Hi, we've got a new one for you. Water utilities and state environmental labs want an autosampler for their ICP spectrometers: a bench machine that dips a probe into one tube after another and rinses it in between. They buy by tender against a written acceptance list, and their own staff do the repairs. So a lab technician must be able to change the probe without re-teaching its height, and the covers must come off with hand tools. Plan on 300 a year.

It has to hold two of the 5 x 12 racks they already own (246 x 104 mm, 19.5 mm pitch, 15 mL conical tubes of 17 x 120 mm) and ten 50 mL tubes of 29 x 114 mm for standards. The probe must get within 5 mm of the bottom of every one. There are two different rinse liquids, and getting from any tube into a rinse should take 5 seconds at most. These labs measure trace metals, so no metal may pass over an open tube, and whatever is above the samples must stand dilute nitric and hydrochloric acid. If the probe hits a cap, the machine must notice and retry, and never press down with more than 25 N. A blocked rinse waste line must not flood the inside.

Bench space is 600 x 330 mm, with 650 mm of height under the extraction hood, tubing included. Keep it under 12 kg with racks and empty tubes, so one person can move it. It runs from an outside 24 V supply and may draw 60 W. It talks to the PC by USB and to two valve modules by RS485, and it also supplies suction for a separate sample valve. Liquid and suction ports are 1/4-28 flat-bottom. The sample line is 2.4 mm outside.

---

**What 130 tubes ask of the reach**

With a rack on each side of a centre line, the outer tube row lies 114 mm from that line. The standards fit at the left end and the rinses at the right. The probe tip has to go down to 153 mm above the bench, 2 mm over a tube's inner floor, and clear rinse wells whose rims stand at 289 mm. A 150 mm stroke covers this. The arm travels with the tip at 298 mm, 9 mm over the wells and 5 mm below the top stop.

I allow 0.05 kg for the probe and its filled line. The worst load is the arm snagging on its way up.

**One arm on a post in a slot**

A gantry would need a beam spanning 228 mm of tube rows, with metal rails above open samples. A two-link arm on a fixed column would have to reach 222 mm to the farthest standard, and its elbow bearing would pass over the racks.

So a post travels in a slot between the racks and turns a single arm. The arm is 116 mm long, just over the 114 mm it needs. The targets call for post positions from -112 to +103 mm, and the travel is ±118 mm. What passes over the tubes is the arm, the probe with its holder and the sample line, and all of these can be plastic and carbon fibre.

**Lifting from below**

Raising the whole post would need 150 mm of depth, and the housing gives 127 mm between bottom plate and deck. A motor on top of the post would need wires that turn with it.

Instead, the lift motor hangs under the sled on the post's axis. It turns a 6.35 x 12.7 lead screw inside the hollow post. The nut reaches the outer carriage through a slit. The price is that one turn of the post shifts the arm by 12.7 mm. That is more than the 9 mm of clearance, so the firmware must cancel it.

The post is an 18 mm fluted profile. Two HDPE keys on the carriage run in flutes that both open to the same side, so one milling set-up cuts them. A sprung shoe opposite takes up their 0.15 mm of play.

**Force on each axis**

All three motors are NEMA 17 steppers with 1000-line encoders. At 1.2 A they give 0.18 N m running and 0.28 N m at rest.

- Travel: the sled and all it carries weigh about 1.7 kg (estimate). Reaching 250 mm/s in 0.1 s takes 4.3 N, and bush friction of 0.2 adds 3.3 N. At 0.85 A, an 8 x 15 screw at 72% gives 0.1275 x 2π x 0.72 / 0.015 = 38 N; I rate it at 35 N. A belt would need steady tension between blocks on a plastic deck that moves with heat.
- Turn: 0.14 kg, all taken at 116 mm, is 0.0019 kg m². Reaching 270 deg/s in 0.1 s needs 0.09 N m. A 3:1 toothed belt gives 0.18 x 3 x 0.9 = 0.49 N m.
- Lift: 1.4 N of weight, 0.3 N to accelerate and about 2.5 N of guide drag make 4.2 N, against 25 N rated upward.

A snag at the lift's 50 N peak puts 50 x 0.116 = 5.8 N m into the post. The two 6804 bearings, 41 mm apart, see 141 N each, and the upper one also takes the 50 N along its axis. The PVC arm is 10 x 14.2 mm; where its root gusset ends, 88 mm from the probe, the stress is 4400 / 336 = 13 MPa.

**A probe that gives before it breaks**

The probe holder sits in a conical seat, held by a silicone sleeve with about 2 N. It gives 3 mm on a strike and returns centred. After that the motor's current limit decides. Downward it is cut to 0.24 A, which stalls at 0.056 x 2π x 0.72 / 0.0127 = 20 N.

The 3 x 1.6 mm carbon core has 120 mm free and buckles at π² x 130,000 x 3.65 / (4 x 120²) = 81 N. It stands on a fluoropolymer tip with 5.06 mm² of contact, good for 76 N at 15 MPa.

**Keeping acid out of the drive**

The deck is a PP tray with a 3 mm rim round the slot. If both waste lines block, two 100 mL/min pumps keep filling it. A 40 mm spillway in the rear rim passes that at (3.3e-6 / (1.7 x 0.04))^(2/3) = 1.3 mm over its sill, and the sill lies 1.5 mm below the tray's floor. The overflow leaves at the back of the machine. That puts acid on the bench among the leads, so before release the rinse tower needs a level sensor that stops both rinse pumps before it brims over. Three things have to be worked out for it: a switch on the tower's right wall that reads through its 3 mm but not the filled wells, whose liquid lies 19 mm in from that wall's outside and only 9 to 12 mm in from the others'; a sealed way for its lead; and an input on the controller.

The post's hub carries a 36 mm flange and a V-ring over its upper bearing. A small roof sheds drips past the belt, and a trough in the bottom plate catches them. The controller lies in the separate rear housing, and the motor plate roofs the small board on the sled.

**Processes for 300 a year**

Moulds have no place at this volume. Deck, bottom plate and standards block are milled from PP. Housings are 1.5 mm 5052 sheet, laser cut and bent, with reliefs at the ends of flanges and tabs. Sled and rail blocks are milled 6061. Most round pieces are turned, and plain tubes are sawn to length. The mast's head, with its bent bore, is printed in polypropylene powder, because nitric acid attacks nylon and the head leans over the rear rack's edge. Glue hardly holds on polypropylene, so the head's socket is reamed to 5.9 mm and pressed onto the 6 mm mast.

The deck grows more than steel, so the 12 mm rails are fixed in the motor block and float in the tail block.

**Leads and hoses**

A 26-way flat cable rolls on edge between the rear wall and the sled, and a small board there shares it out. No wire turns with the post. The sample line arches from the probe to a mast at the rear and slides down inside it.

**Building and opening it**

The sled is built first, then hung with its rails under the deck. The channel walls close on it from the sides. This unit goes onto the bottom plate, where pumps and controller already stand. Leads and hoses are fitted while both housings are open, then the outer skins slide on, and the lift screw, arm and mast are added from above.

For service, three screws below and two above free a skin. The lift screw comes out upward. Its motor comes out downward with the motor plate, once the bottom plate is off. The coupling between them passes no thrust, so neither holds the other. A new probe is pushed up against the crown of its nut, which sets its height.

**Check against the brief**

- 120 samples, ten standards, two rinses: all within reach, with the post at -112 to +103 mm of its ±118 mm. Met.
- Within 5 mm of the bottom: 2 mm in height. In a conical tube the probe then has only about 1 mm of room at each side, and the play of tube in rack (0.45 mm) and rack on pegs (0.25 mm) takes most of it. A higher stop within the 5 mm has to be worked out, and alignment is to be tested.
- Tube to rinse in 5 s: 0.73 up, 1.33 for a full turn, 0.6 down, together 2.7 s plus ramps and settling. To be tested.
- No metal over open tubes: above the deck, metal moves only within 10 mm of the slot's middle line. The racks' tubes start 27 mm from it, and the standards lie beyond the slot's end. Met.
- Acid resistance: plastics chosen for it, but both acids attack the probe's silicone sleeve, which must become FKM with the same 2 N; to be tested on the finished machine.
- At most 25 N down: 20 N at stall and 1.4 N of weight make 21.4 N. At 200 mm/s rotor, screw and arm also carry about 0.02 J, which the sleeve isn't shown to absorb, so a slower approach to the caps has to be worked out. The blow at full speed, and the retry, are to be tested.
- Blocked waste: met for the inside by calculation on a level bench; to be tested with real liquid. Keeping the acid off the bench is not met until the level sensor is worked out.
- Footprint: 540 x 295 mm. Met, with 48 mm left behind the rear sockets for plugs and leads.
- Height: solid parts reach 515 mm. The line's arch is about 550 mm with the arm 50 mm above its lowest. At travel height the arm is 95 mm higher, and an arch that rises as far reaches 550 + 95 = 645 mm. A mast 35 mm longer would make that 680 mm; this one is so short that its head clears the probe's nut by 4 mm at the top stop. But the farthest tubes draw out 90 mm of line, and if that stays in the arch it adds up to 45 mm, which makes 690 mm. Not met: before release, a light take-up must draw the line's slack back down the mast. Its place and its pull have to be worked out, enough to slide the line but less than the 2 N that seats the probe; to be tested with the arm raised over the rear rack and lowered into the farthest standard.
- Mass: 9.2 kg of the 12 kg allowed, with racks and tubes. Met.
- 24 V, 60 W: the budget is 2.5 A at most, which is 60 W with no margin. The firmware must keep the rinse pumps' 8 W off while the arm travels. To be tested with all drives and pumps running.
- USB, two RS485, six 1/4-28 ports and the 2.4 mm sample line: met. Suction has its pump and ports, but the buyer must still say what vacuum and flow the valve needs.
- Covers off with hand tools: five screws a skin, all for a 2.5 mm key. Met.
- Probe change: the nut's crown sets the height, but how well it repeats as the ferrule is squeezed is to be tested. The sample line is fused to the probe and is changed with it.

Weak spots: the slit makes the post soft in twist, so the arm may swing before it settles; the turn's ramps have to be matched to that. The keys are only 36 mm long; if a load or a hard turn overcomes the shoe, their play moves the tip by 0.15 x 116 / 36 = 0.5 mm in height and 0.15 x 116 / 9 = 1.9 mm sideways. There is no brake: the arm's weight puts 1.4 x 0.0127 / 2π = 2.8 mN m on the unpowered lift motor, and whether its detent holds that is to be tested.

Three things due before release are not in the model yet: the rinse tower's level sensor, the line's take-up and the FKM sleeve.

design.py (build123d, millimetres) builds the pieces and their assembly, and ends with product, the parts list, where each made piece names the folder of its shop programs. Its other words: bodies: what moves as one, the first standing still; joins: how the copies of a body hold; joints: a tree, each at 0 in the pose drawn; after: joints that move first; stops: copies that meet at the end of a range; couples: gears, screws, belts and cables; cables: drawn only; order: each copy with the way it comes from, and how far; show: about six seconds of the product at work; in_place: wound, tied or threaded where it sits; yearly: how many are made in a year; spec: the ratings, loads, sizes and flows of such a product; drives: what moves each axis; tools: tool points with their payload; unit: two parts of one bought reducer or screw. Part 1 of 4:

FILE: design.py
"""Two-rack ICP autosampler: a post that travels along a slot, turns, and lifts a probe arm."""

import math

from build123d import *


UP, DOWN, RIGHT, LEFT, REAR, FRONT = (0, 0, 1), (0, 0, -1), (1, 0, 0), (-1, 0, 0), (0, 1, 0), (0, -1, 0)
BOTH = (-1, 1)
STANDING = (Align.CENTER, Align.CENTER, Align.MIN)
HANGING = (Align.CENTER, Align.CENTER, Align.MAX)
LEAD_IN = 0.5
PITCH = {2.5: 0.45, 3: 0.5, 4: 0.7, 5: 0.8, 6: 1, 8: 1.25}
CLEAR = {3: 3.4, 4: 4.5}
CLINCH_HOLE = {3: 4.2, 4: 5.4}
PORT_D, PORT_PITCH, PORT_CORE = 6.35, 0.907, 5.45  # 1/4-28 UNF flat-bottomed liquid port
PORT_THREAD, PORT_DEPTH, PORT_WAY = 5.5, 7, 2.5

# ---- Axes
TRAVEL = 118  # each way from the middle of the slot
REACH = 116  # post axis to probe
LIFT_DOWN, LIFT_UP = 50, 100
LIFT_CLEAR = 95  # the arm turns and travels at this height, 9 over the wells and 5 under its top stop

# ---- Deck
DECK_L, DECK_W, DECK_T, DECK_R, DECK_Z = 540, 295, 12, 10, 138
RIM_W, RIM_H, RIM_R = 10, 3, 5
FLOOR_T = DECK_T - RIM_H
FLOOR_Z = DECK_Z + FLOOR_T
SLOT_L, SLOT_W, SLOT_RIM, EDGE_R = 268, 24, 4, 1.5
SEAT_DEPTH, SEAT_R = 1.5, 3.5
SEATS = ((318, 68), (296, 82))  # shallow seats for plates and small racks
SPILLWAY_X, SPILLWAY_W, SPILLWAY_L, SPILLWAY_R = 165, 40, 22, 6  # a gap in the rear rim, behind the tower and away from the sockets
DRIP_Y, DRIP_L, DRIP_W, DRIP_DEPTH = 143, 70, 4, 1.5  # a groove under its lip keeps the run-off from the housing
DECK_SCREW_X, DECK_SCREW_Y, DECK_SINK, DECK_SINK_D, DECK_SCREW_HOLE = 264.5, 106, 3.5, 6.5, 3.8
DECK_SCREWS = [(i * DECK_SCREW_X, j * DECK_SCREW_Y) for j in BOTH for i in BOTH]
INSERT_D, INSERT_L, INSERT_HOLE = 5, 6, 7
DOWEL_D, DOWEL_L, DOWEL_HOLE = 4, 10, 3.9

# ---- Racks and tubes
RACK_X, RACK_Y = 3, 75
RACK_L, RACK_W, RACK_H, RACK_T, RACK_LIFT, RACK_MID = 246, 104, 65, 3, 1.5, 32
TUBE_PITCH, TUBE_COLUMNS, TUBE_ROWS = 19.5, 12, 5
RACK_PEG_D, RACK_PEGS = 5, [(i * 108, j * 48) for i in BOTH for j in BOTH]
RACKS = [(RACK_X, side * RACK_Y) for side in BOTH]
PEG_HOLES = [(x + u, y + v) for x, y in RACKS for u, v in RACK_PEGS]
TUBE_PLACES = [((i - (TUBE_COLUMNS - 1) / 2) * TUBE_PITCH, (j - (TUBE_ROWS - 1) / 2) * TUBE_PITCH) for j in range(TUBE_ROWS) for i in range(TUBE_COLUMNS)]
TUBE_Z = 150
STANDARDS_X, STANDARDS_L, STANDARDS_W, STANDARDS_H = -198.5, 73, 216, 40
STANDARDS_CUT, STANDARD_PITCH, STANDARD_HOLE = (33, 38), 34, 30
STANDARD_PLACES = [(x, (k - (n - 1) / 2) * STANDARD_PITCH) for x, n in ((17.5, 6), (-17.5, 4)) for k in range(n)]
STANDARDS_PINS, STANDARDS_PIN_HOLE = [(0, -98), (-6, 90)], 4.5  # placed unlike, so that the block goes on one way only

PROBE_X, PROBE_Y = RACK_X + TUBE_PITCH / 2, -RACK_Y + TUBE_PITCH
ARM_ANGLE = 180 + math.degrees(math.asin(-PROBE_Y / REACH))
POST_X = PROBE_X - REACH * math.cos(math.radians(ARM_ANGLE))

# ---- Bottom plate and housings
PLATE_L, PLATE_W, PLATE_T, PLATE_R, PLATE_Z = 520, 273, 9, 20, 2
TROUGH_W, TROUGH_DEPTH, TROUGH_FROM = 64, 3, -250
GUTTER_XS, GUTTER_W, GUTTER_END = (85, 185), 12, -108  # from under the rinse pumps' heads into the trough
FOOT_D, FOOT_H, FOOT_STUD, FEET = 20, 3, 8, [(i * 232, j * 88) for i in BOTH for j in BOTH]
CASE_L, CASE_W, CASE_R, CHANNEL = 515, 268, 18, 82
CASE_Z = PLATE_Z + PLATE_T
CASE_H = DECK_Z - CASE_Z
SHEET, BEND_R, RELIEF_W, RELIEF_DEPTH = 1.5, 1.5, 1.5, 4.5  # a relief ends each bend
BEND_OUT = BEND_R + SHEET
FLANGE_L, FLANGE_W, FLANGE_HOLE = 470, 17, 10
TAB_W, TAB_END, TAB_R, SEAM = 14, 269, 3, 0.3  # tabs under the deck's rim
EDGE_BREAK = 0.3  # on the skins' cut edges that a hand meets, by hand before the powder
SEAM_Y = DECK_SCREW_Y - TAB_W / 2
WALL_START = -CASE_L / 2 + SHEET + 0.5
FLOOR_SCREW_XS, FLOOR_HOLE, FLOOR_SINK_D, FLOOR_SINK = (-205, 0, 205), 5, 9, 3  # the wide holes let the plate grow with heat
SKIN_SCREW_Y, WALL_SCREW_Y = CASE_W / 2 - FLANGE_HOLE, CHANNEL / 2 + FLANGE_HOLE
FLOOR_SCREWS = [(x, side * y) for y in (WALL_SCREW_Y, SKIN_SCREW_Y) for side in BOTH for x in FLOOR_SCREW_XS]
PANEL_W, PANEL_H, PANEL_T, PANEL_Y, PANEL_Z = 69, 113, 1, 81.5, 69
PANEL_SCREW_ZS = {-1: (27, 75, 120), 1: (27, 120)}
PORT_Y, PORT_ZS = 61, {-1: (49, 101), 1: (101,)}
BLOCK_W, BLOCK_H, BLOCK_T, PORT_SPACING, PORT_BOSS_D, PORT_BOSS_L = 12, 32, 4.5, 18, 9.5, 12
PORT_INSERT_D, PORT_INSERT_L, PORT_INSERT_HOLE = 4, 3, 3.6
PORT_WINDOW = (18, 36)
PORT_BLOCKS = [(side * PORT_Y, z) for side in BOTH for z in PORT_ZS[side]]
NAMEPLATE_L, NAMEPLATE_H, NAMEPLATE_T, NAMEPLATE_X, NAMEPLATE_Z = 72, 44, 0.5, -186, 44
SHROUD_X, SHROUD_H, SHROUD_LEG, SHROUD_Z = 205, 116, 18, 12
SHROUD_SCREW_X, SHROUD_SCREW_ZS = 194, (30, 105)
GROMMET_HOLE, GROMMET_BORE = 20, 15
LEAD_GROMMET, HOSE_GROMMET = (-242, 64), (221, 100)  # x and z in the channel's walls; the leads cross above the flat cable's loop
RIBBON_Z, RIBBON_CLIP_X = 36, -72
RIBBON_WINDOW_X, RIBBON_WINDOW_Z, RIBBON_WINDOW = -50, 40.5, (16, 47, 3)  # with its grommet in, it passes the 39 x 12 plug

# ---- Rinse tower, pumps and mast
TOWER_X, TOWER_Y, TOWER_L, TOWER_W, TOWER_H, TOWER_WALL, TOWER_R = 221, 12, 38, 58, 140, 3, 6
TOWER_BASE_H, WELL_D, WELL_BORE, WELL_H, WELL_SPIGOT_D, WELL_SPIGOT_L = 20, 16, 10, 119, 14, 8
WELLS = [(-5, side * 12) for side in BOTH]
DRAINS, DRAIN_D = [(7, side * 12) for side in BOTH], 3.2
TOWER_SCREWS, TOWER_THREAD, WASHER_T = [(side * 9, 0) for side in BOTH], 13.5, 0.8
PLINTH, FITTING_HOLE, TOWER_SKIRT, WELD_BEVEL = (27, 44, 3), 10, 2.7, 2  # the tower stands on a plinth as high as the rim, which its skirt hides
PUMPS = [(170, -87.5), (70, -87.5), (170, 87.5)]  # two rinse pumps and the vacuum pump
PUMP_EARS = [(-12, side * 20) for side in BOTH]
PUMP_MOUNTS = [(x + u, y + v) for x, y in PUMPS for u, v in PUMP_EARS]
MOUNT_H, PUMP_FOOT, PUMP_PORT_Y, PUMP_PORT_Z, PUMP_PORT_X = 8, 3, 7, 39, 22
MAST_X, MAST_Y, MAST_D, MAST_BORE, MAST_L = RACK_X, 141, 6, 3.2, 296  # so short that the head clears the probe's nut by 4 at the lift's top stop
MAST_FOOT_D, MAST_FOOT_H, MAST_SOCKET_D, MAST_SOCKET, MAST_SCREW_Z = 12, 25, MAST_D + 0.2, 22, 14
MAST_THREAD, MAST_STUB, MAST_RELIEF, MAST_WAY = 6, DECK_T, (4.7, 1.5), 2.8
HEAD_Z, HEAD_D, HEAD_TAPER, HEAD_RISE, HEAD_SLANT, HEAD_LEAN, HEAD_SOCKET = 431, 11.5, 10, 25, 46, 22, 18
HEAD_SOCKET_D = MAST_D - 0.1  # reamed for a press fit, as glue hardly holds on PP
HEAD_WAY = Vector(0, -math.sin(math.radians(HEAD_LEAN)), math.cos(math.radians(HEAD_LEAN)))
HEAD_TIP = Vector(0, 0, HEAD_RISE) + HEAD_WAY * HEAD_SLANT
LINE_NUT_H, LINE_NUT_NECK, LINE_D, HOSE_D = 16, 2.5, 2.4, 4.8
LINE_STUB, LINE_NUT_DEPTH = 8, 9  # the head's stub is threaded like the foot's

# ---- Motors: NEMA 17 face
MOTOR_W, MOTOR_L, MOTOR_BOLTS, MOTOR_PILOT, SHAFT_D, SHAFT_L, SHAFT_FLAT = 42, 34, 31, 22, 5, 18, 2
JOURNAL_PRESS = 0.006  # m5
MOTOR_THREAD = 4.5
MOTOR_HOLES = [(i * MOTOR_BOLTS / 2, j * MOTOR_BOLTS / 2) for i in BOTH for j in BOTH]
ENCODER_H, ENCODER_EARS = 12, [(0, side * 16.25) for side in BOTH]
SENSOR_D, SENSOR_L = 5, 25
SHAFT_SEAL = (SHAFT_D, 9, 3)  # V-ring VA-5: shaft, outside, fitted height

# ---- Travel axis
RAIL_D, RAIL_Y, RAIL_Z, RAIL_SEAT, RAIL_FLOAT = 12, 29, 120, 6, 9
RAIL_SINK_D, RAIL_SINK = 8.5, 2.5  # the rails' screws lie sunk under the motor's bell
SCREW_Y, SCREW_Z, SCREW_D, SCREW_LEAD = 19, 98, 8, 15
SLED_L, SLED_W, SLED_H, SLED_Z = 76, 78, 48, 82
BUSH_D, BUSH_L, BUSH_FLANGE, BUFFER_D, BUFFER_BORE, BUFFER_L = 14, 15, 1, 18, 11.5, 8
END_X = TRAVEL + SLED_L / 2 + BUSH_FLANGE + BUFFER_L
RAIL_L = 2 * END_X + RAIL_SEAT + RAIL_FLOAT
END_T, END_FOOT_L, END_FOOT_T, MOTOR_BLOCK_Z, TAIL_BLOCK_Z = 12, 16, 8, 65, 85.5
TIE_X, TIE_Z, TIE_THREAD = END_X + END_T / 2, 104, 8  # screws that tie the channel's walls to both blocks
END_SCREWS = [(END_T + 9, side * 31) for side in BOTH]
END_DOWELS = [(END_T + 9, side * 18) for side in BOTH]
SMALL_BEARING = (5, 16, 5)  # 625
BELL_L, BELL_SPIGOT, BELL_BORE, BEARING_LIP = 29, 2, 18.5, 13.5
PILOT_RELIEF = 0.3  # the pilot's floor stands clear of the bell's spigot, so that the bell seats on its flange alone
BELL_EARS, BELL_EAR_W, BELL_EAR_T, BELL_EAR_THREAD, BELL_SINK_D = [(side * 26, -side * 10) for side in BOTH], 8, 4, 7.5, 6
TRAVEL_MOTOR_X = -END_X - END_T - BELL_L
FIXED_BEARING_X = -END_X - END_T + BELL_SPIGOT
COUPLING_X, COUPLING_D, COUPLING_L, COUPLING_SCREW = -187.5, 16, 18, 5.5
NUT_D, NUT_L, NUT_FLANGE = 12, 15, 4
NUT_HOLES = [(9 * math.cos(math.radians(a)), 9 * math.sin(math.radians(a))) for a in (90, 210, 330)]
HOME_Y, HOME_Z, HOME_TIP = -12, 100, 6
MAGNET_D, MAGNET_H = 4, 2
SLED_POCKETS, SLED_POCKET = [(side * 27, -9) for side in BOTH], (14, 28, 28)

# ---- Turn axis
BIG_BEARING, BEARING_PRESS, BEARING_SLIP = (20, 32, 7), 0.01, 0.02  # 6804; the upper outer ring is pressed in, the lower one slides
SNAP_D, SNAP_BORE, SNAP_T, SNAP_GROOVE = 33, 29, 1.2, 1.3  # SB 32
WAVE_D, WAVE_BORE, WAVE_T, WAVE_H = 31.6, 26.5, 0.35, 1.5  # the wave washer that preloads both bearings with about 80 N
SLED_TOP = SLED_Z + SLED_H
HUB_Z, HUB_TOP, HUB_D, HUB_FLAT, UMBRELLA_D, UMBRELLA_H, RING_D = 64, 199, 20, 9, 36, 6.5, 23
HUB_COUPLING_ROOM, HUB_WAY, KEY_Z = (15, 34), 8, 133.5
HUB_SEAL = (UMBRELLA_D, 44, 6)  # V-ring VA-38
BELT_PITCH, BELT_W, BELT_T, BELT_LINE, BIG_TEETH, SMALL_TEETH = 3, 6, 1.2, 0.38, 54, 18  # HTD 225-3M-06
BIG_R, SMALL_R = (teeth * BELT_PITCH / (2 * math.pi) - BELT_LINE for teeth in (BIG_TEETH, SMALL_TEETH))
GROOVE_D, GROOVE_DEPTH, TOOTH_TIP_R, BELT_SPAN, BELT_Z = 1.9, 1.25, 0.3, 55.85, 74.7
PULLEY_Z, PULLEY_FLANGE_D, PULLEY_FLANGE_T, PULLEY_FACE, MAGNET_R = 71, 62, 3, 7.5, 27
PULLEY_H, PULLEY_LEAD_IN = SLED_Z - PULLEY_Z, 0.4
LOCK_NUT_H, SMALL_PULLEY_Z = 6, 66
MOTOR_Z, MOTOR_PLATE_T, MOTOR_PLATE_W, MOTOR_PLATE_X = 60, 3, 74, (-95, 81)
TENSION = (-4, 2)  # the turn motor slides in to take the belt, and out to tension it
HANGER_X, HANGER_Y, HANGER_W, HANGER_T, HANGER_LEG, HANGER_DROP = -74, -39, 18, 1, 17, 45
HANGER_SCREWS = [(HANGER_X + side * 4.5, -29) for side in BOTH]
LEAD_CLIP_Z, CLIP_LIFT = 43, 2.8
PILLAR_D, PILLARS = 8, [(i * 26, j * 30.5) for i in BOTH for j in BOTH]
PILLAR_H = SLED_Z - MOTOR_Z - MOTOR_PLATE_T
PILLAR_SPIGOT_D, PILLAR_SPIGOT_L, PILLAR_BORE, PILLAR_SEAT, PILLAR_THREAD = 6, 2.5, 4.3, 3.5, 14.5
ROOF_L, ROOF_W, ROOF_T, ROOF_Z, ROOF_LEG, ROOF_NOTCH = 45, 76, 1, 83.5, 14, (12, 5)
ROOF_SCREW_YS, ROOF_SCREW_Z, ROOF_THREAD = (-RAIL_Y - 1, RAIL_Y + 1), 92.5, 5

# ---- Lift axis
POST_D, POST_BORE, POST_TOP, FLUTES, FLUTE_R = 18, 10.3, 446, 16, 1
POST_SLOT, POST_SLOT_Z, POST_END_D, POST_HOLE_D, POST_HOLE_FLOOR = 4.3, 200, 17.6, 4.05, 6.5
FLUTE_ANGLES = [k * 360 / FLUTES for k in range(FLUTES) if abs(k - FLUTES / 2) > 1]
CAP_D, CAP_Z, CAP_H, LID_H = 24, 436, 20.5, 3.5
LID_THREAD, LID_PITCH, LID_SKIRT, LID_RELIEF, LID_HOLLOW = 10, 0.5, 4.6, 1, (5, 2)
CAP_BEARING, CAP_SCREW_Z, CAP_SCREW_WAYS = (4, 13, 5), 441, (FRONT, RIGHT)  # 624
LIFT_SCREW_D, LIFT_LEAD, JOURNAL_D, JOURNAL_FLAT = 6.35, 12.7, 4, 1.5
LIFT_COUPLING_D, LIFT_COUPLING_Z, LIFT_COUPLING_L, LIFT_COUPLING_SCREW, SOCKET_PLAY = 13, 67, 24, 5.5, 0.02
LIFT_NUT_D, LIFT_NUT_Z, LIFT_NUT_L = 10, 254, 18
LUG_W, LUG_REACH, LUG_ZS, LUG_PIN_D, LUG_PIN_L, LUG_PIN_R, LUG_PIN_Z, LUG_FLOAT = 4, 13.3, (260.5, 268), 2, 10, 10.8, 264.5, 0.6  # the nut's drive lug and its cross pin
LIFT_BUFFER_D, LIFT_BUFFER_BORE, LIFT_BUFFER_L = 10.5, 7.5, LIFT_NUT_Z - LIFT_DOWN - SLED_TOP
CARRIAGE_D, CARRIAGE_Z, CARRIAGE_H, CARRIAGE_NECK_D, CARRIAGE_NECK_L, CARRIAGE_BORE = 27, 260, 74.5, 23.6, 6.5, 18.7
CARRIAGE_RELIEF_D, CARRIAGE_RELIEF_L = 19, 35  # under the arm's collet the bore has no keys, and stands clear of the post
KEY_ANGLES, KEY_PLAY = (45, 315), 0.15  # the flutes that are milled as ways; the shoe takes up the keys' play
SHOE_W, SHOE_L, SHOE_Z, SHOE_PLAY = 10, 12, 313, 0.1
ARM_BORE = CARRIAGE_D + 0.3
SHOE_RING_BORE, SHOE_CORD, SHOE_SQUEEZE, SHOE_GROOVE_W = 23, 2.5, 0.5, 3.4  # O-ring 23 x 2.5 of 50 Shore A, squeezed a fifth by the arm's hub
SHOE_GROOVE_D = ARM_BORE - 2 * (SHOE_CORD - SHOE_SQUEEZE)
ARM_Z, ARM_HUB_D, ARM_HUB_H, ARM_EDGE, BEAM_Z, BEAM_W, TIP_D, TIP_H = 291, 35, 47, 0.8, 32, 10, 9.5, 60
BEAM_TOP, BEAM_BLEND, HUB_COVE, TIP_COVE, ARM_RECESS = ARM_HUB_H - ARM_EDGE, 6.5, 8, 6, (28, 3.5)
GUSSET_T, GUSSET_XS, BEAM_EDGE_XS = 0.6, (21, 28), (24, 103)  # the gusset's slanted edge runs from the beam's top to its underside
ARM_KEY_W, ARM_KEY_R, ARM_KEY_PLAY = 6, 9.7, 0.03  # clocks the arm on the carriage
COLLET_D, COLLET_PITCH, COLLET_THREAD, COLLET_CONE, COLLET_SLIT = 32, 1, (-3, -11.5), ((30.6, -14), (29, -22)), 1.5
ARM_NUT_D, ARM_NUT_H, ARM_NUT_Z, RIBS, RIB_H, RIB_GROOVE = 36, 28, 260, 36, 9, 1.1
STEM_D, STEM_L, CONE_D, CONE_H, COLLAR_H, HOLDER_THREAD, HOLDER_FLOOR = 5, 26, 7.6, 0.9, 4, 6, 5
STEM_PITCH, STEM_THREAD, STEM_NOSE, STEM_GUIDE, SPRING_ROOM = 0.5, 9.5, (4.4, 1.5), 6, 7.1
STEM_NUT_D, STEM_NUT_H, STEM_NUT_FLOOR, STEM_NUT_SLOT = 6.9, 10, 2, 1
SPRING_D, SPRING_BORE, SPRING_SQUEEZE = 6.6, 5.2, 0.7
SPRING_L = STEM_L + STEM_NUT_FLOOR - STEM_GUIDE - STEM_NUT_H + SPRING_SQUEEZE
HOLDER_H, FERRULE_H, PROBE_NUT_H, PROBE_NUT_GAP = 16, 4, 9, 1
PROBE_STOP, PROBE_STOP_BORE = 3, 2.5  # the nut's crown stops the probe's upper end
TIP_Z = ARM_Z + TIP_H
PROBE_D, PROBE_BORE, PROBE_Z = 3.2, 1.6, 203
PROBE_L = TIP_Z + COLLAR_H + HOLDER_H + PROBE_NUT_GAP + PROBE_NUT_H - PROBE_STOP - PROBE_Z
CORE_D, CORE_L = 3, 170
PROBE_TIP, PROBE_NOSE, PROBE_INLET, NOSE_EDGE = 4.8, 2, 1, 0.2  # the solid tip under the core
SKIN_L = PROBE_L - PROBE_NOSE

# ---- Boards
BOARD_T, BOARD_HOLE = 1.6, 3.2
MAIN_L, MAIN_W, MAIN_X, MAIN_Y, STANDOFF_H = 200, 70, -70, 96.5, 10
MAIN_Z = CASE_Z + STANDOFF_H
MAIN_HOLES = [(x, y) for x in (-95, -28, 95) for y in (-30, 15)] + [(45, -30), (45, 15)]
MAIN_PLUGS = {"power": (-84, -27, 2), "travel motor": (-68, -28, 4), "travel encoder": (-52, -28, 5), "travel home": (-38, -28, 3),
              "rinse 1": (57, -28, 2), "rinse 2": (69, -28, 2), "vacuum": (81, -28, 2)}
MAIN_RIBBON = (12, -28)
USB, RS485, IO_PORT = (12, 16.5, 11), (15.3, 17.8, 13.5), (24.3, 9.2, 7.3)  # wide, deep, high
MAIN_SOCKETS = [(-12, USB), (9, RS485), (30, RS485), (70, IO_PORT)]
SOCKET_FACE = CASE_W / 2 - MAIN_Y
INLET, SWITCH = (-200, 55), (-200, 98)  # x and z in the rear skin
INLET_D, INLET_BOLTS, SWITCH_CUT = 14, 24, (19.2, 12.9)
SLED_BOARD_L, SLED_BOARD_W, SLED_BOARD_X, SLED_STANDOFF = 54, 68, -65, 8
SLED_BOARD_Z = MOTOR_Z + MOTOR_PLATE_T - SLED_STANDOFF
SLED_BOARD_HOLES = [(i * 23, j * 30) for i in BOTH for j in BOTH]
SLED_PLUGS = {"lift motor": (-11, -5, 4), "turn motor": (-11, 19, 4), "lift encoder": (11, -5, 5), "turn encoder": (11, 19, 5), "turn home": (0, 7, 3)}
SLED_RIBBON = (0, -19)
PLUG_H, POWER_PLUG_H, RIBBON_PLUG_H = 10, 16, 14


# ---------------------------------------------------------------- features that many pieces share
def level(points, z):
    return [(x, y, z) for x, y in points]


def polar(radius, angle):
    return radius * math.cos(math.radians(angle)), radius * math.sin(math.radians(angle))


def half_section(*points):
    """The section of a round piece, as (radius, height) corners."""
    with BuildSketch(Plane.XZ) as sketch:
        Polygon(*points, align=None)
    return sketch.sketch


def sleeve_section(outside, bore, length, edge=0.3):
    """The section of a sleeve with its four edges broken."""
    a, b = bore / 2, outside / 2
    return half_section((a + edge, 0), (b - edge, 0), (b, edge), (b, length - edge), (b - edge, length), (a + edge, length), (a, length - edge), (a, edge))


def holes(points, face, *steps, lead=0):
    """Holes into a face that looks along face; each step is a diameter and its depth."""
    with Locations(*[Plane(point, z_dir=face) for point in points]):
        for d, depth in steps:
            Cylinder(d / 2, depth, align=HANGING, mode=Mode.SUBTRACT)
        if lead:
            Cone(steps[0][0] / 2, steps[0][0] / 2 + lead, lead, align=HANGING, mode=Mode.SUBTRACT)


def core_depth(size, depth):
    return depth + 3 * PITCH[size]


def tapped(points, face, size, depth):
    """Blind tapped holes, drilled three pitches deeper than their thread."""
    holes(points, face, (size, depth), (size - PITCH[size], core_depth(size, depth)))


def liquid_ports(points, face):
    holes(points, face, (PORT_D, PORT_THREAD), (PORT_CORE, PORT_DEPTH))


def block(x, y, z, mode=Mode.ADD):
    """A box between two values along each axis."""
    with Locations((sum(x) / 2, sum(y) / 2, sum(z) / 2)):
        Box(abs(x[1] - x[0]), abs(y[1] - y[0]), abs(z[1] - z[0]), mode=mode)


def rod(d, z0, z1, mode=Mode.ADD):
    with Locations((0, 0, z0)):
        Cylinder(d / 2, z1 - z0, align=STANDING, mode=mode)


def hexagon(flats, z0, z1, mode=Mode.ADD):
    with BuildSketch(Plane.XY.offset(z0)) as sketch:
        RegularPolygon(flats / 2, 6, major_radius=False)
    extrude(sketch.sketch, amount=z1 - z0, mode=mode)


def tube(outside, bore, length):
    with BuildPart() as piece:
        rod(outside, 0, length)
        rod(bore, 0, length, Mode.SUBTRACT)
    return piece.part


def fold(corner, toward, edge, length, reach):
    """Bends a lip off a sheet's edge: corner is the middle of its outer corner line, and a relief ends it on each side."""
    plane = Plane(corner, x_dir=toward, z_dir=Vector(toward).cross(Vector(edge)))
    with BuildSketch(Plane(corner, x_dir=plane.z_dir, z_dir=-Vector(toward))) as notch:
        Rectangle(length, 2 * BEND_OUT)
        with GridLocations(length + RELIEF_W, 0, 2, 1):
            SlotOverall(2 * RELIEF_DEPTH, RELIEF_W, rotation=90)
    extrude(notch.sketch, amount=-SHEET, mode=Mode.SUBTRACT)
    with BuildSketch(plane) as lip:
        with BuildLine():
            RadiusArc((0, -BEND_OUT), (BEND_OUT, 0), BEND_OUT)
            Polyline((BEND_OUT, 0), (reach, 0), (reach, -SHEET), (BEND_OUT, -SHEET))
            RadiusArc((BEND_OUT, -SHEET), (SHEET, -BEND_OUT), -BEND_R)
            Line((SHEET, -BEND_OUT), (0, -BEND_OUT))
        make_face()
    extrude(lip.sketch, amount=length / 2, both=True)


# ---------------------------------------------------------------- deck and what stands on it
DECK_INSERTS = [(end * (END_X + x), y) for end in BOTH for x, y in END_SCREWS]
DECK_DOWELS = [(end * (END_X + x), y) for end in BOTH for x, y in END_DOWELS]
DECK_PINS = [(STANDARDS_X + x, y) for x, y in STANDARDS_PINS]
DECK_FITTINGS = [(TOWER_X + x, TOWER_Y + y) for x, y in WELLS + DRAINS]
DECK_TOWER_SCREWS = [(TOWER_X + x, TOWER_Y + y) for x, y in TOWER_SCREWS]
PEG_HOLE_D, PEG_HOLE_DEPTH = 5.5, 1.5


def make_deck():
    """A tray that overflows by its spillway: what both rinse pumps deliver stands 1.3 deep at most, under a slot rim of 3."""
    with BuildPart() as deck:
        with BuildSketch():
            RectangleRounded(DECK_L, DECK_W, DECK_R)
        extrude(amount=DECK_T)
        with BuildSketch(Plane.XY.offset(DECK_T)) as tray:
            RectangleRounded(DECK_L - 2 * RIM_W, DECK_W - 2 * RIM_W, RIM_R)
            with Locations((MAST_X, MAST_Y)):
                Circle(7, mode=Mode.SUBTRACT)
            fillet([v for v in tray.vertices() if abs(v.X - MAST_X) < 10], RIM_R)
            SlotOverall(SLOT_L + 2 * SLOT_RIM, SLOT_W + 2 * SLOT_RIM, mode=Mode.SUBTRACT)
            with Locations((TOWER_X, TOWER_Y)):
                RectangleRounded(*PLINTH, mode=Mode.SUBTRACT)
        extrude(amount=-RIM_H, mode=Mode.SUBTRACT)
        fillet(deck.faces().group_by(Axis.Z)[-1].sort_by_distance((0, 0, DECK_T))[0].edges(), EDGE_R)
        with BuildSketch(Plane.XY.offset(DECK_T)):
            with Locations((SPILLWAY_X, DECK_W / 2)):
                RectangleRounded(SPILLWAY_W, 2 * SPILLWAY_L, SPILLWAY_R)
        extrude(amount=-RIM_H - SEAT_DEPTH, mode=Mode.SUBTRACT)
        with BuildSketch():
            with Locations((SPILLWAY_X, DRIP_Y)):
                SlotOverall(DRIP_L, DRIP_W)
        extrude(amount=DRIP_DEPTH, mode=Mode.SUBTRACT)
        with BuildSketch(Plane.XY.offset(FLOOR_T)):
            with GridLocations(0, 2 * RACK_Y, 1, 2):
                for length, width in SEATS:
                    RectangleRounded(length, width, SEAT_R)
        extrude(amount=-SEAT_DEPTH, mode=Mode.SUBTRACT)
        with BuildSketch():
            SlotOverall(SLOT_L, SLOT_W)
        extrude(amount=DECK_T, mode=Mode.SUBTRACT)
        holes(level(DECK_SCREWS, DECK_T), UP, (DECK_SINK_D, DECK_SINK), (DECK_SCREW_HOLE, DECK_T))
        holes([(MAST_X, MAST_Y, DECK_T)], UP, (MAST_THREAD, DECK_T))
        holes(level(PEG_HOLES, FLOOR_T), UP, (PEG_HOLE_D, PEG_HOLE_DEPTH))
        holes(level(DECK_PINS, FLOOR_T), UP, (DOWEL_HOLE, DOWEL_L / 2))
        holes(level(DECK_FITTINGS, DECK_T), UP, (FITTING_HOLE, DECK_T))
        holes(level(DECK_TOWER_SCREWS, DECK_T), UP, (CLEAR[4], DECK_T))
        holes(level(DECK_INSERTS, 0), DOWN, (INSERT_D, INSERT_HOLE))
        holes(level(DECK_DOWELS, 0), DOWN, (DOWEL_HOLE, DOWEL_L / 2))
    return deck.part


def make_standards_block():
    x, y = STANDARDS_L / 2, STANDARDS_W / 2
    dx, dy = STANDARDS_CUT
    with BuildPart() as rack:
        with BuildSketch() as plan:
            Polygon((x, -y), (x, y), (dx - x, y), (-x, y - dy), (-x, dy - y), (dx - x, -y), align=None)
            fillet(plan.vertices(), 4)
        extrude(amount=STANDARDS_H)
        fillet(rack.edges().group_by(Axis.Z)[-1], EDGE_R)
        holes(level(STANDARD_PLACES, STANDARDS_H), UP, (STANDARD_HOLE, STANDARDS_H - (TUBE_Z - FLOOR_Z)), lead=LEAD_IN)
        holes(level(STANDARDS_PINS, STANDARDS_H), UP, (STANDARDS_PIN_HOLE, STANDARDS_H))
    return rack.part


def make_tower_shell():
    with BuildPart() as shell:
        with BuildSketch():
            RectangleRounded(TOWER_L, TOWER_W, TOWER_R)
            RectangleRounded(TOWER_L - 2 * TOWER_WALL, TOWER_W - 2 * TOWER_WALL, TOWER_R - TOWER_WALL, mode=Mode.SUBTRACT)
        extrude(amount=TOWER_H)
    return shell.part


def make_tower_base():
    """The basin's floor: each well is fed from below, and what spills over leaves by two drains. Its bevel takes the weld, from below."""
    with BuildPart() as base:
        with BuildSketch():
            RectangleRounded(TOWER_L - 2 * TOWER_WALL - 0.1, TOWER_W - 2 * TOWER_WALL - 0.1, TOWER_R - TOWER_WALL)
        extrude(amount=TOWER_BASE_H)
        chamfer(base.edges().group_by(Axis.Z)[0], WELD_BEVEL)
        holes(level(WELLS, TOWER_BASE_H), UP, (WELL_SPIGOT_D, WELL_SPIGOT_L + 0.5), (PORT_WAY, TOWER_BASE_H), lead=LEAD_IN)
        holes(level(DRAINS, TOWER_BASE_H), UP, (DRAIN_D, TOWER_BASE_H))
        liquid_ports(level(WELLS + DRAINS, 0), DOWN)
        tapped(level(TOWER_SCREWS, 0), DOWN, 4, TOWER_THREAD)
    return base.part


def make_well():
    r, spigot, bore = WELL_D / 2, WELL_SPIGOT_D / 2 + 0.045, WELL_BORE / 2
    with BuildPart() as well:
        revolve(half_section((bore, -WELL_SPIGOT_L), (spigot - 0.4, -WELL_SPIGOT_L), (spigot, 1 - WELL_SPIGOT_L), (spigot, 0), (r, 0), (r, WELL_H), (bore, WELL_H)))
    return well.part


def make_mast_foot():
    """Screws into the deck's rim; a set screw holds the mast as it is aimed."""
    r, stub, neck, relief = MAST_FOOT_D / 2, MAST_THREAD / 2, MAST_RELIEF[0] / 2, MAST_RELIEF[1]
    with BuildPart() as foot:
        revolve(half_section((0, -MAST_STUB), (stub - 0.6, -MAST_STUB), (stub, 0.6 - MAST_STUB), (stub, -relief), (neck, -relief), (neck, 0),
                             (r, 0), (r, MAST_FOOT_H - 1), (r - 1, MAST_FOOT_H), (0, MAST_FOOT_H)))
        holes([(0, 0, MAST_FOOT_H)], UP, (MAST_SOCKET_D, MAST_SOCKET), (MAST_WAY, MAST_FOOT_H + MAST_STUB), lead=LEAD_IN)
        holes([(0, r, MAST_SCREW_Z)], REAR, (3, r))
    return foot.part


def make_mast():
    return tube(MAST_D, MAST_BORE, MAST_L)


def make_mast_head():
    """The angled guide that aims the sample line up and out over the deck. The origin is the shoulder that the line nut is screwed against."""
    stub, neck, relief, way = MAST_THREAD / 2, MAST_RELIEF[0] / 2, MAST_RELIEF[1], MAST_WAY / 2
    knee, upright = Vector(0, 0, -HEAD_SLANT), Vector(0, -HEAD_WAY.Y, HEAD_WAY.Z)
    foot = knee - upright * HEAD_RISE
    with BuildPart() as head:
        with BuildLine() as path:
            FilletPolyline((0, 0, 0), knee, foot + upright * HEAD_TAPER, radius=12)
        with BuildSketch():
            Circle(HEAD_D / 2)
            Circle(MAST_BORE / 2, mode=Mode.SUBTRACT)
        sweep(path=path.line)
        with Locations(Plane(foot, x_dir=RIGHT, z_dir=upright)):
            Cone(4.1, HEAD_D / 2, HEAD_TAPER, align=STANDING)
        holes([foot], -upright, (HEAD_SOCKET_D, HEAD_SOCKET), lead=0.3)
        revolve(half_section((way, 0), (neck, 0), (neck, relief), (stub, relief), (stub, LINE_STUB - 0.6), (stub - 0.6, LINE_STUB), (way, LINE_STUB)))
    return head.part


# ---------------------------------------------------------------- bottom plate and housings
PLATE_STANDOFFS = [(MAIN_X + x, MAIN_Y + y) for x, y in MAIN_HOLES]


def make_bottom_plate():
    with BuildPart() as plate:
        with BuildSketch():
            RectangleRounded(PLATE_L, PLATE_W, PLATE_R)
        extrude(amount=PLATE_T)
        with BuildSketch(Plane.XY.offset(PLATE_T)):
            with Locations((TROUGH_FROM, 0)):
                RectangleRounded(PLATE_L + 20, TROUGH_W, 10, align=(Align.MIN, Align.CENTER))
            with Locations(*[(x, GUTTER_END / 2) for x in GUTTER_XS]):
                SlotOverall(-GUTTER_END, GUTTER_W, rotation=90)
        extrude(amount=-TROUGH_DEPTH, mode=Mode.SUBTRACT)
        holes(level(FLOOR_SCREWS, 0), DOWN, (FLOOR_SINK_D, FLOOR_SINK), (FLOOR_HOLE, PLATE_T))
        holes(level(FEET, 0), DOWN, (FOOT_D + 0.5, FOOT_H - PLATE_Z), (4, PLATE_T))
        holes(level(PLATE_STANDOFFS + PUMP_MOUNTS, PLATE_T), UP, (3, PLATE_T))
    return plate.part


SOCKET_WINDOWS = [(MAIN_X + x, MAIN_Z + BOARD_T + high / 2, wide + 1, high + 1) for x, (wide, _, high) in MAIN_SOCKETS] + [(*SWITCH, *SWITCH_CUT)]
INLET_SCREWS = [(INLET[0] + side * INLET_BOLTS / 2, INLET[1]) for side in BOTH]


def skin(side):
    """The outer wrap of a housing: left end, long side and the corner of the right end."""
    x, y = CASE_L / 2, side * CASE_W / 2
    with BuildPart() as wrap:
        with BuildSketch():
            RectangleRounded(CASE_L, CASE_W, CASE_R)
            RectangleRounded(CASE_L - 2 * SHEET, CASE_W - 2 * SHEET, CASE_R - SHEET, mode=Mode.SUBTRACT)
        extrude(amount=CASE_H)
        block((-x, x), (-y, side * SEAM / 2), (0, CASE_H), Mode.SUBTRACT)
        for z, edge in ((0, DOWN), (CASE_H, UP)):
            fold((0, y, z), (0, -side, 0), edge, FLANGE_L, FLANGE_W)
        for end in BOTH:
            fold((end * (x - SHEET), side * DECK_SCREW_Y, CASE_H), (end, 0, 0), UP, TAB_W, TAB_END - x + SHEET)
        block((0, x), (0, side * SEAM_Y), (0, CASE_H), Mode.SUBTRACT)
        fillet([e for e in wrap.edges().filter_by(Axis.Z) if abs(e.center().X) > TAB_END - 0.01], TAB_R)
        tabs = [e for e in wrap.edges() if abs(e.center().X) > TAB_END - 0.01 and e.center().Z < CASE_H - SHEET + 0.01]
        seam = wrap.edges().filter_by(Axis.Z).sort_by_distance((-x, 0, CASE_H / 2))[0]
        chamfer([*tabs, seam], EDGE_BREAK)
        holes([(end * DECK_SCREW_X, side * DECK_SCREW_Y, CASE_H) for end in BOTH], UP, (CLINCH_HOLE[3], SHEET))
        holes([(at, side * SKIN_SCREW_Y, 0) for at in FLOOR_SCREW_XS], DOWN, (CLINCH_HOLE[4], SHEET))
        if side > 0:  # connector panel
            for at, z, wide, high in SOCKET_WINDOWS:
                with Locations((at, y, z - CASE_Z)):
                    Box(wide, 2 * SHEET, high, mode=Mode.SUBTRACT)
            outside = wrap.faces().filter_by(Plane.XZ).sort_by(Axis.Y)[-1]
            chamfer(outside.inner_wires().edges(), EDGE_BREAK)
            holes([(INLET[0], y, INLET[1] - CASE_Z)], REAR, (INLET_D + 0.4, SHEET))
            holes([(at, y, z - CASE_Z) for at, z in INLET_SCREWS], REAR, (CLINCH_HOLE[3], SHEET))
    return wrap.part


def make_front_skin():
    return skin(-1)


def make_rear_skin():
    return skin(1)


WALL_GROMMETS = {-1: (LEAD_GROMMET, HOSE_GROMMET), 1: (LEAD_GROMMET,)}


def wall(side):
    """One wall of the channel, turned out at the right end to carry the port panel."""
    x, y = CASE_L / 2, side * CHANNEL / 2
    with BuildPart() as sheet:
        with BuildSketch():
            with Locations((0, y + side * CASE_W / 2)):
                RectangleRounded(CASE_L, CASE_W, BEND_OUT)
                RectangleRounded(CASE_L - 2 * SHEET, CASE_W - 2 * SHEET, BEND_R, mode=Mode.SUBTRACT)
        extrude(amount=CASE_H)
        block((-x, x), (side * (SEAM_Y - SEAM), 2 * side * CASE_W), (0, CASE_H), Mode.SUBTRACT)
        block((-x, 0), (y, side * CASE_W), (0, CASE_H), Mode.SUBTRACT)
        block((WALL_START, 0), (y, y + side * SHEET), (0, CASE_H))
        for z, edge in ((0, DOWN), (CASE_H, UP)):
            fold((0, y, z), (0, side, 0), edge, FLANGE_L, FLANGE_W)
        holes([(at, side * WALL_SCREW_Y, 0) for at in FLOOR_SCREW_XS], DOWN, (CLINCH_HOLE[4], SHEET))
        holes([(x, side * PANEL_Y, z - CASE_Z) for z in PANEL_SCREW_ZS[side]], RIGHT, (CLINCH_HOLE[3], SHEET))
        holes([(SHROUD_SCREW_X, y, z - CASE_Z) for z in SHROUD_SCREW_ZS], (0, -side, 0), (CLEAR[3], SHEET))
        holes([(end * TIE_X, y, TIE_Z - CASE_Z) for end in BOTH], (0, -side, 0), (FLOOR_HOLE, SHEET))
        holes([(at, y, z - CASE_Z) for at, z in WALL_GROMMETS[side]], (0, -side, 0), (GROMMET_HOLE, SHEET))
        with BuildSketch(Plane.YZ.offset(x)):
            with Locations(*[(side * PORT_Y, z - CASE_Z) for z in PORT_ZS[side]]):
                RectangleRounded(*PORT_WINDOW, 3)
        extrude(amount=-SHEET, mode=Mode.SUBTRACT)
        if side > 0:
            with BuildSketch(Plane.XZ.offset(-y)):
                with Locations((RIBBON_WINDOW_X, RIBBON_WINDOW_Z - CASE_Z)):
                    RectangleRounded(*RIBBON_WINDOW)
            extrude(amount=-SHEET, mode=Mode.SUBTRACT)
    return sheet.part


def make_front_wall():
    return wall(-1)


def make_rear_wall():
    return wall(1)


def panel(side):
    ports = [(side * (PORT_Y - PANEL_Y), z - PANEL_Z) for z in PORT_ZS[side]]
    with BuildPart() as plate:
        with BuildSketch():
            RectangleRounded(PANEL_W, PANEL_H, 2)
            with Locations(*[(0, z - PANEL_Z) for z in PANEL_SCREW_ZS[side]], *ports):
                Circle(CLEAR[3] / 2, mode=Mode.SUBTRACT)
            with Locations(*ports), GridLocations(0, PORT_SPACING, 1, 2):
                Circle(PORT_BOSS_D / 2 + 0.25, mode=Mode.SUBTRACT)
        extrude(amount=PANEL_T)
    return plate.part


def make_rinse_panel():
    return panel(-1)


def make_vacuum_panel():
    return panel(1)


BLOCK_PORTS = [(0, side * PORT_SPACING / 2) for side in BOTH]


def make_port_block():
    """Two liquid unions through a panel, with a port at each end of both."""
    with BuildPart() as union:
        with BuildSketch():
            RectangleRounded(BLOCK_W, BLOCK_H, 2.5)
        extrude(amount=BLOCK_T)
        chamfer(union.edges().group_by(Axis.Z)[-1], LEAD_IN)
        with Locations(*BLOCK_PORTS):
            Cylinder(PORT_BOSS_D / 2, PORT_BOSS_L, align=HANGING)
        liquid_ports(level(BLOCK_PORTS, BLOCK_T), UP)
        liquid_ports(level(BLOCK_PORTS, -PORT_BOSS_L), DOWN)
        holes(level(BLOCK_PORTS, BLOCK_T), UP, (PORT_WAY, BLOCK_T + PORT_BOSS_L))
        holes([(0, 0, 0)], DOWN, (PORT_INSERT_D, PORT_INSERT_HOLE))
    return union.part


def make_shroud():
    """Closes the channel behind the rinse plumbing, so that no finger reaches the sled."""
    with BuildPart() as shroud:
        with BuildSketch():
            RectangleRounded(4 * SHROUD_LEG, CHANNEL, BEND_OUT, align=(Align.MAX, Align.CENTER))
            with Locations((-SHEET, 0)):
                RectangleRounded(4 * SHROUD_LEG, CHANNEL - 2 * SHEET, BEND_R, align=(Align.MAX, Align.CENTER), mode=Mode.SUBTRACT)
            Rectangle(2 * SHROUD_LEG, 2 * CHANNEL, mode=Mode.INTERSECT)
        extrude(amount=SHROUD_H)
        holes([(SHROUD_SCREW_X - SHROUD_X, CHANNEL / 2, z - SHROUD_Z) for z in SHROUD_SCREW_ZS], REAR, (CLINCH_HOLE[3], CHANNEL))
    return shroud.part


def make_nameplate():
    with BuildPart() as plate:
        with BuildSketch():
            RectangleRounded(NAMEPLATE_L, NAMEPLATE_H, 1)
        extrude(amount=NAMEPLATE_T)
    return plate.part


# ---------------------------------------------------------------- travel axis
def end_block(end, bottom):
    """What both rail blocks share. The origin is where the inner face meets the deck; the foot points outward. Its sides space the channel's walls."""
    with BuildPart() as bracket:
        block((0, end * END_T), (-CHANNEL / 2, CHANNEL / 2), (bottom - DECK_Z, 0))
        block((0, end * (END_T + END_FOOT_L)), (-CHANNEL / 2, CHANNEL / 2), (-END_FOOT_T, 0))
        holes([(end * x, y, 0) for x, y in END_SCREWS], UP, (CLEAR[4], END_FOOT_T))
        holes([(end * x, y, 0) for x, y in END_DOWELS], UP, (DOWEL_D + 0.02, END_FOOT_T), lead=LEAD_IN)
        for side in BOTH:
            tapped([(end * END_T / 2, side * CHANNEL / 2, TIE_Z - DECK_Z)], (0, side, 0), 4, TIE_THREAD)
    return bracket.part


BLOCK_RAILS = [(0, side * RAIL_Y, RAIL_Z - DECK_Z) for side in BOTH]
BLOCK_BOLTS = [(-END_T, SCREW_Y - v, SCREW_Z - DECK_Z - u) for u, v in BELL_EARS]


def make_motor_block():
    with BuildPart() as bracket:
        add(end_block(-1, MOTOR_BLOCK_Z))
        holes(BLOCK_RAILS, RIGHT, (RAIL_D, RAIL_SEAT), (CLEAR[4], END_T), lead=LEAD_IN)
        holes([(-END_T, y, z) for _, y, z in BLOCK_RAILS], LEFT, (RAIL_SINK_D, RAIL_SINK))
        tapped(BLOCK_BOLTS, LEFT, 3, BELL_EAR_THREAD)
        holes([(0, HOME_Y, HOME_Z - DECK_Z)], RIGHT, (SENSOR_D, END_T))
        holes([(-END_T, SCREW_Y, SCREW_Z - DECK_Z)], LEFT, (MOTOR_PILOT, BELL_SPIGOT + PILOT_RELIEF), (BEARING_LIP, END_T), lead=LEAD_IN)
        holes([(BELL_SPIGOT + PILOT_RELIEF - END_T, SCREW_Y, SCREW_Z - DECK_Z)], LEFT, (SMALL_BEARING[1], SMALL_BEARING[2] - PILOT_RELIEF), lead=LEAD_IN)
    return bracket.part


def make_tail_block():
    """The rails and the screw's bearing float here, so that the deck can grow with heat."""
    with BuildPart() as bracket:
        add(end_block(1, TAIL_BLOCK_Z))
        holes(BLOCK_RAILS, LEFT, (RAIL_D, END_T), lead=LEAD_IN)
        holes([(0, SCREW_Y, SCREW_Z - DECK_Z)], LEFT, (SMALL_BEARING[1], SMALL_BEARING[2] + 2), (BEARING_LIP, END_T), lead=LEAD_IN)
    return bracket.part


BELL_WINDOW_Z, BELL_WINDOW = -END_X - END_T - COUPLING_X, (20, 8)

def make_motor_bell():
    """Holds the travel motor in line with its screw; the spigot shuts the fixed bearing in. It takes the motor first, and goes onto the block by its ears."""
    with BuildPart() as bell:
        with BuildSketch() as plan:
            Rectangle(MOTOR_W, MOTOR_W)
            chamfer(plan.vertices(), 3)
        extrude(amount=BELL_L)
        with BuildSketch() as flange:
            add(plan.sketch)
            for x, y in BELL_EARS:
                SlotCenterPoint((x / 2, y), (x, y), BELL_EAR_W)
            fillet([v for v in flange.vertices() if abs(abs(v.X) - MOTOR_W / 2) < 0.01 and abs(v.Y) < MOTOR_BOLTS / 2], 3.2)
        extrude(amount=BELL_EAR_T)
        holes(level(BELL_EARS, 0), DOWN, (CLEAR[3], BELL_EAR_T))
        rod(MOTOR_PILOT - 0.04, -BELL_SPIGOT, 0)
        chamfer(bell.edges().group_by(Axis.Z)[0], LEAD_IN)
        holes([(0, 0, BELL_L)], UP, (MOTOR_PILOT + 0.04, 2.5), (BELL_BORE, BELL_L - 0.5), (BEARING_LIP, BELL_L + BELL_SPIGOT), lead=LEAD_IN)
        holes(level(MOTOR_HOLES, 0), DOWN, (BELL_SINK_D, BELL_L - MOTOR_PLATE_T), (CLEAR[3], BELL_L))
        with BuildSketch(Plane.YZ):
            with Locations((0, BELL_WINDOW_Z + 1)):
                SlotOverall(*BELL_WINDOW, rotation=90)
        extrude(amount=MOTOR_W / 2, mode=Mode.SUBTRACT)
    return bell.part


def make_rail():
    with BuildPart() as rail:
        rod(RAIL_D - 0.02, 0, RAIL_L)
        chamfer(rail.edges().filter_by(GeomType.CIRCLE), LEAD_IN)
        tapped([(0, 0, 0)], DOWN, 4, 10)
    return rail.part


def make_travel_buffer():
    return tube(BUFFER_D, BUFFER_BORE, BUFFER_L)


SLED_RAILS = [(side * RAIL_Y, RAIL_Z - SLED_Z) for side in BOTH]
SLED_NUT = (-SLED_L / 2, SCREW_Y, SCREW_Z - SLED_Z)
SLED_NUT_SCREWS = [(-SLED_L / 2, SCREW_Y + y, SCREW_Z - SLED_Z + z) for y, z in NUT_HOLES]
SLED_MAGNET = (-SLED_L / 2, HOME_Y, HOME_Z - SLED_Z)
SLED_ROOF_SCREWS = [(SLED_L / 2, y, ROOF_SCREW_Z - SLED_Z) for y in ROOF_SCREW_YS]
SLED_BORE, SLED_SLIP_BORE, SCREW_WAY = BIG_BEARING[1] - BEARING_PRESS, BIG_BEARING[1] + BEARING_SLIP, 9.5
SLED_GROOVES = (BIG_BEARING[2] + WAVE_H + SNAP_T - SNAP_GROOVE, SLED_H - BIG_BEARING[2] - SNAP_T)


def make_sled():
    """One bore takes both hub bearings; the upper one stands on a snap ring, and the lower one floats on a wave washer under another.
    The travel screw's way passes between the rings, beside the spacer, and leaves 2 of metal over the lower groove."""
    with BuildPart() as sled:
        Box(SLED_L, SLED_W, SLED_H, align=STANDING)
        holes([(0, 0, SLED_H)], UP, (SLED_BORE, SLED_H), lead=LEAD_IN)
        holes([(0, 0, 0)], DOWN, (SLED_SLIP_BORE, SLED_GROOVES[0] + SNAP_GROOVE / 2), lead=LEAD_IN)
        for z in SLED_GROOVES:
            rod(SNAP_D, z, z + SNAP_GROOVE, Mode.SUBTRACT)
        for end in BOTH:
            holes([(end * SLED_L / 2, y, z) for y, z in SLED_RAILS], (end, 0, 0), (BUSH_D, SLED_L), lead=LEAD_IN)
        holes([SLED_NUT], LEFT, (NUT_D + 0.1, NUT_L + 0.5), (SCREW_WAY, SLED_L), lead=LEAD_IN)
        tapped(SLED_NUT_SCREWS, LEFT, 3, 7)
        holes([SLED_MAGNET], LEFT, (MAGNET_D + 0.1, MAGNET_H))
        holes(level(PILLARS, 0), DOWN, (PILLAR_SPIGOT_D, PILLAR_SEAT), lead=0.3)
        tapped(level(PILLARS, 0), DOWN, 4, PILLAR_THREAD)
        tapped(SLED_ROOF_SCREWS, RIGHT, 3, ROOF_THREAD)
        with BuildSketch():
            with Locations(*SLED_POCKETS):
                RectangleRounded(*SLED_POCKET[:2], 5.5)
        extrude(amount=SLED_POCKET[2], mode=Mode.SUBTRACT)
    return sled.part


# ---------------------------------------------------------------- turn axis
PLATE_BOARD_HOLES = [(SLED_BOARD_X + x, y) for x, y in SLED_BOARD_HOLES]


def make_motor_plate():
    """Carries both sled motors, and roofs the sled board against drips. The pillars' spigots centre the lift motor under the post; the slots tension the belt."""
    with BuildPart() as plate:
        with BuildSketch():
            with Locations((sum(MOTOR_PLATE_X) / 2, 0)):
                RectangleRounded(MOTOR_PLATE_X[1] - MOTOR_PLATE_X[0], MOTOR_PLATE_W, 4)
            with Locations((BELT_SPAN + sum(TENSION) / 2, 0)):
                SlotCenterToCenter(TENSION[1] - TENSION[0], MOTOR_PILOT + 0.4, mode=Mode.SUBTRACT)
                with Locations(*MOTOR_HOLES):
                    SlotCenterToCenter(TENSION[1] - TENSION[0], CLEAR[3], mode=Mode.SUBTRACT)
        extrude(amount=MOTOR_PLATE_T)
        holes([(0, 0, 0)], DOWN, (MOTOR_PILOT + 0.04, MOTOR_PLATE_T), lead=0.3)
        holes(level(PILLARS, 0), DOWN, (PILLAR_SPIGOT_D, MOTOR_PLATE_T))
        for points, d in ((MOTOR_HOLES, CLEAR[3]), (PLATE_BOARD_HOLES, CLINCH_HOLE[3]), (HANGER_SCREWS, 3), ([(-MAGNET_R, 0)], SENSOR_D)):
            holes(level(points, 0), DOWN, (d, MOTOR_PLATE_T))
    return plate.part


def make_ribbon_hanger():
    """Holds the moving end of the flat cable on edge. The origin is the middle of its outer corner."""
    with BuildPart() as hanger:
        with BuildSketch(Plane.YZ):
            RectangleRounded(2 * HANGER_LEG, 2 * HANGER_DROP, 2 * HANGER_T, align=(Align.MIN, Align.MAX))
            with Locations((HANGER_T, -HANGER_T)):
                RectangleRounded(2 * HANGER_LEG, 2 * HANGER_DROP, HANGER_T, align=(Align.MIN, Align.MAX), mode=Mode.SUBTRACT)
            Rectangle(HANGER_LEG, HANGER_DROP, align=(Align.MIN, Align.MAX), mode=Mode.INTERSECT)
        extrude(amount=HANGER_W / 2, both=True)
        holes([(x - HANGER_X, y - HANGER_Y, 0) for x, y in HANGER_SCREWS], UP, (CLEAR[3], HANGER_T))
    return hanger.part


def make_drip_roof():
    """Sheds what falls through the slot past the belt and the turn motor. The origin is the middle of its outer corner."""
    with BuildPart() as roof:
        with BuildSketch(Plane.XZ):
            RectangleRounded(2 * ROOF_L, 2 * ROOF_LEG, 2 * ROOF_T, align=Align.MIN)
            with Locations((ROOF_T, ROOF_T)):
                RectangleRounded(2 * ROOF_L, 2 * ROOF_LEG, ROOF_T, align=Align.MIN, mode=Mode.SUBTRACT)
            Rectangle(ROOF_L, ROOF_LEG, align=Align.MIN, mode=Mode.INTERSECT)
        extrude(amount=ROOF_W / 2, both=True)
        with Locations((0, SCREW_Y, ROOF_LEG)):
            Box(2 * ROOF_T, *ROOF_NOTCH, align=HANGING, mode=Mode.SUBTRACT)
        holes([(0, y, ROOF_SCREW_Z - ROOF_Z) for y in ROOF_SCREW_YS], LEFT, (CLEAR[3], ROOF_T))
    return roof.part


def make_pillar():
    """Its upper spigot is pressed into the sled; the lower one slips into the motor plate."""
    r, bore, tight, loose, top = PILLAR_D / 2, PILLAR_BORE / 2, PILLAR_SPIGOT_D / 2 + 0.015, PILLAR_SPIGOT_D / 2 - 0.025, PILLAR_H + PILLAR_SPIGOT_L
    with BuildPart() as pillar:
        revolve(half_section((bore, -PILLAR_SPIGOT_L), (loose - 0.3, -PILLAR_SPIGOT_L), (loose, 0.5 - PILLAR_SPIGOT_L), (loose, 0), (r, 0),
                             (r, PILLAR_H), (tight, PILLAR_H), (tight, top - 0.5), (tight - 0.3, top), (bore, top)))
    return pillar.part


HUB_H, HUB_SHOULDER = HUB_TOP - HUB_Z, SLED_TOP - HUB_Z
HUB_FLAT_L = SLED_Z - HUB_Z + 0.3
HUB_WAIST = (SLED_Z - HUB_Z + BIG_BEARING[2] + 1, HUB_SHOULDER - BIG_BEARING[2] - 1)
HUB_THREAD, HUB_GROOVE = 6, 2  # M20 x 1 for a KM4 lock nut


def make_post_hub():
    """The hollow spindle of the turn axis. Its flange is an umbrella over the bearing and carries a V-ring, and its top is the post's foot."""
    r, waist, top = HUB_D / 2, HUB_D / 2 - 0.15, HUB_SHOULDER
    lower, upper = HUB_WAIST
    with BuildPart() as hub:
        revolve(half_section((0, 0), (r - 0.7, 0), (r, 0.7), (r, HUB_THREAD), (r - 0.8, HUB_THREAD), (r - 0.8, HUB_THREAD + HUB_GROOVE), (r, HUB_THREAD + HUB_GROOVE),
                             (r, lower), (waist, lower + 0.5), (waist, upper - 0.5), (r, upper), (r, top), (RING_D / 2, top), (RING_D / 2, top + 0.5),
                             (UMBRELLA_D / 2, top + 0.5), (UMBRELLA_D / 2, top + UMBRELLA_H - 0.5), (UMBRELLA_D / 2 - 0.5, top + UMBRELLA_H),
                             (r, top + UMBRELLA_H), (r, HUB_H), (0, HUB_H)))
        holes([(0, 0, HUB_H)], UP, (POST_END_D + 0.12, HUB_H - top), (HUB_WAY, HUB_H), lead=0.3)
        holes([(0, 0, 0)], DOWN, HUB_COUPLING_ROOM, lead=LEAD_IN)
        block((HUB_FLAT, r), (-r, r), (0, HUB_FLAT_L), Mode.SUBTRACT)
        holes([(-UMBRELLA_D / 2, 0, KEY_Z - HUB_Z)], LEFT, (4, UMBRELLA_D / 2 - 6))
    return hub.part


SPACER_H = SLED_H - 2 * BIG_BEARING[2]


def make_bearing_spacer():
    with BuildPart() as spacer:
        revolve(sleeve_section(RING_D, HUB_D + 0.2, SPACER_H))
    return spacer.part


def belt_grooves(radius, teeth):
    return [polar(radius - GROOVE_DEPTH + GROOVE_D / 2, k * 360 / teeth) for k in range(teeth)]


def pulley_teeth(radius, teeth, z):
    """HTD 3M: each round-bottomed gap flares out through rounded tips to 2.5 across."""
    with BuildSketch(Plane.XY.offset(z)) as rim:
        Circle(radius)
        with Locations(*belt_grooves(radius, teeth)):
            Circle(GROOVE_D / 2, mode=Mode.SUBTRACT)
        fillet([v for v in rim.vertices() if abs(math.hypot(v.X, v.Y) - radius) < 0.001], TOOTH_TIP_R)
    return rim.sketch
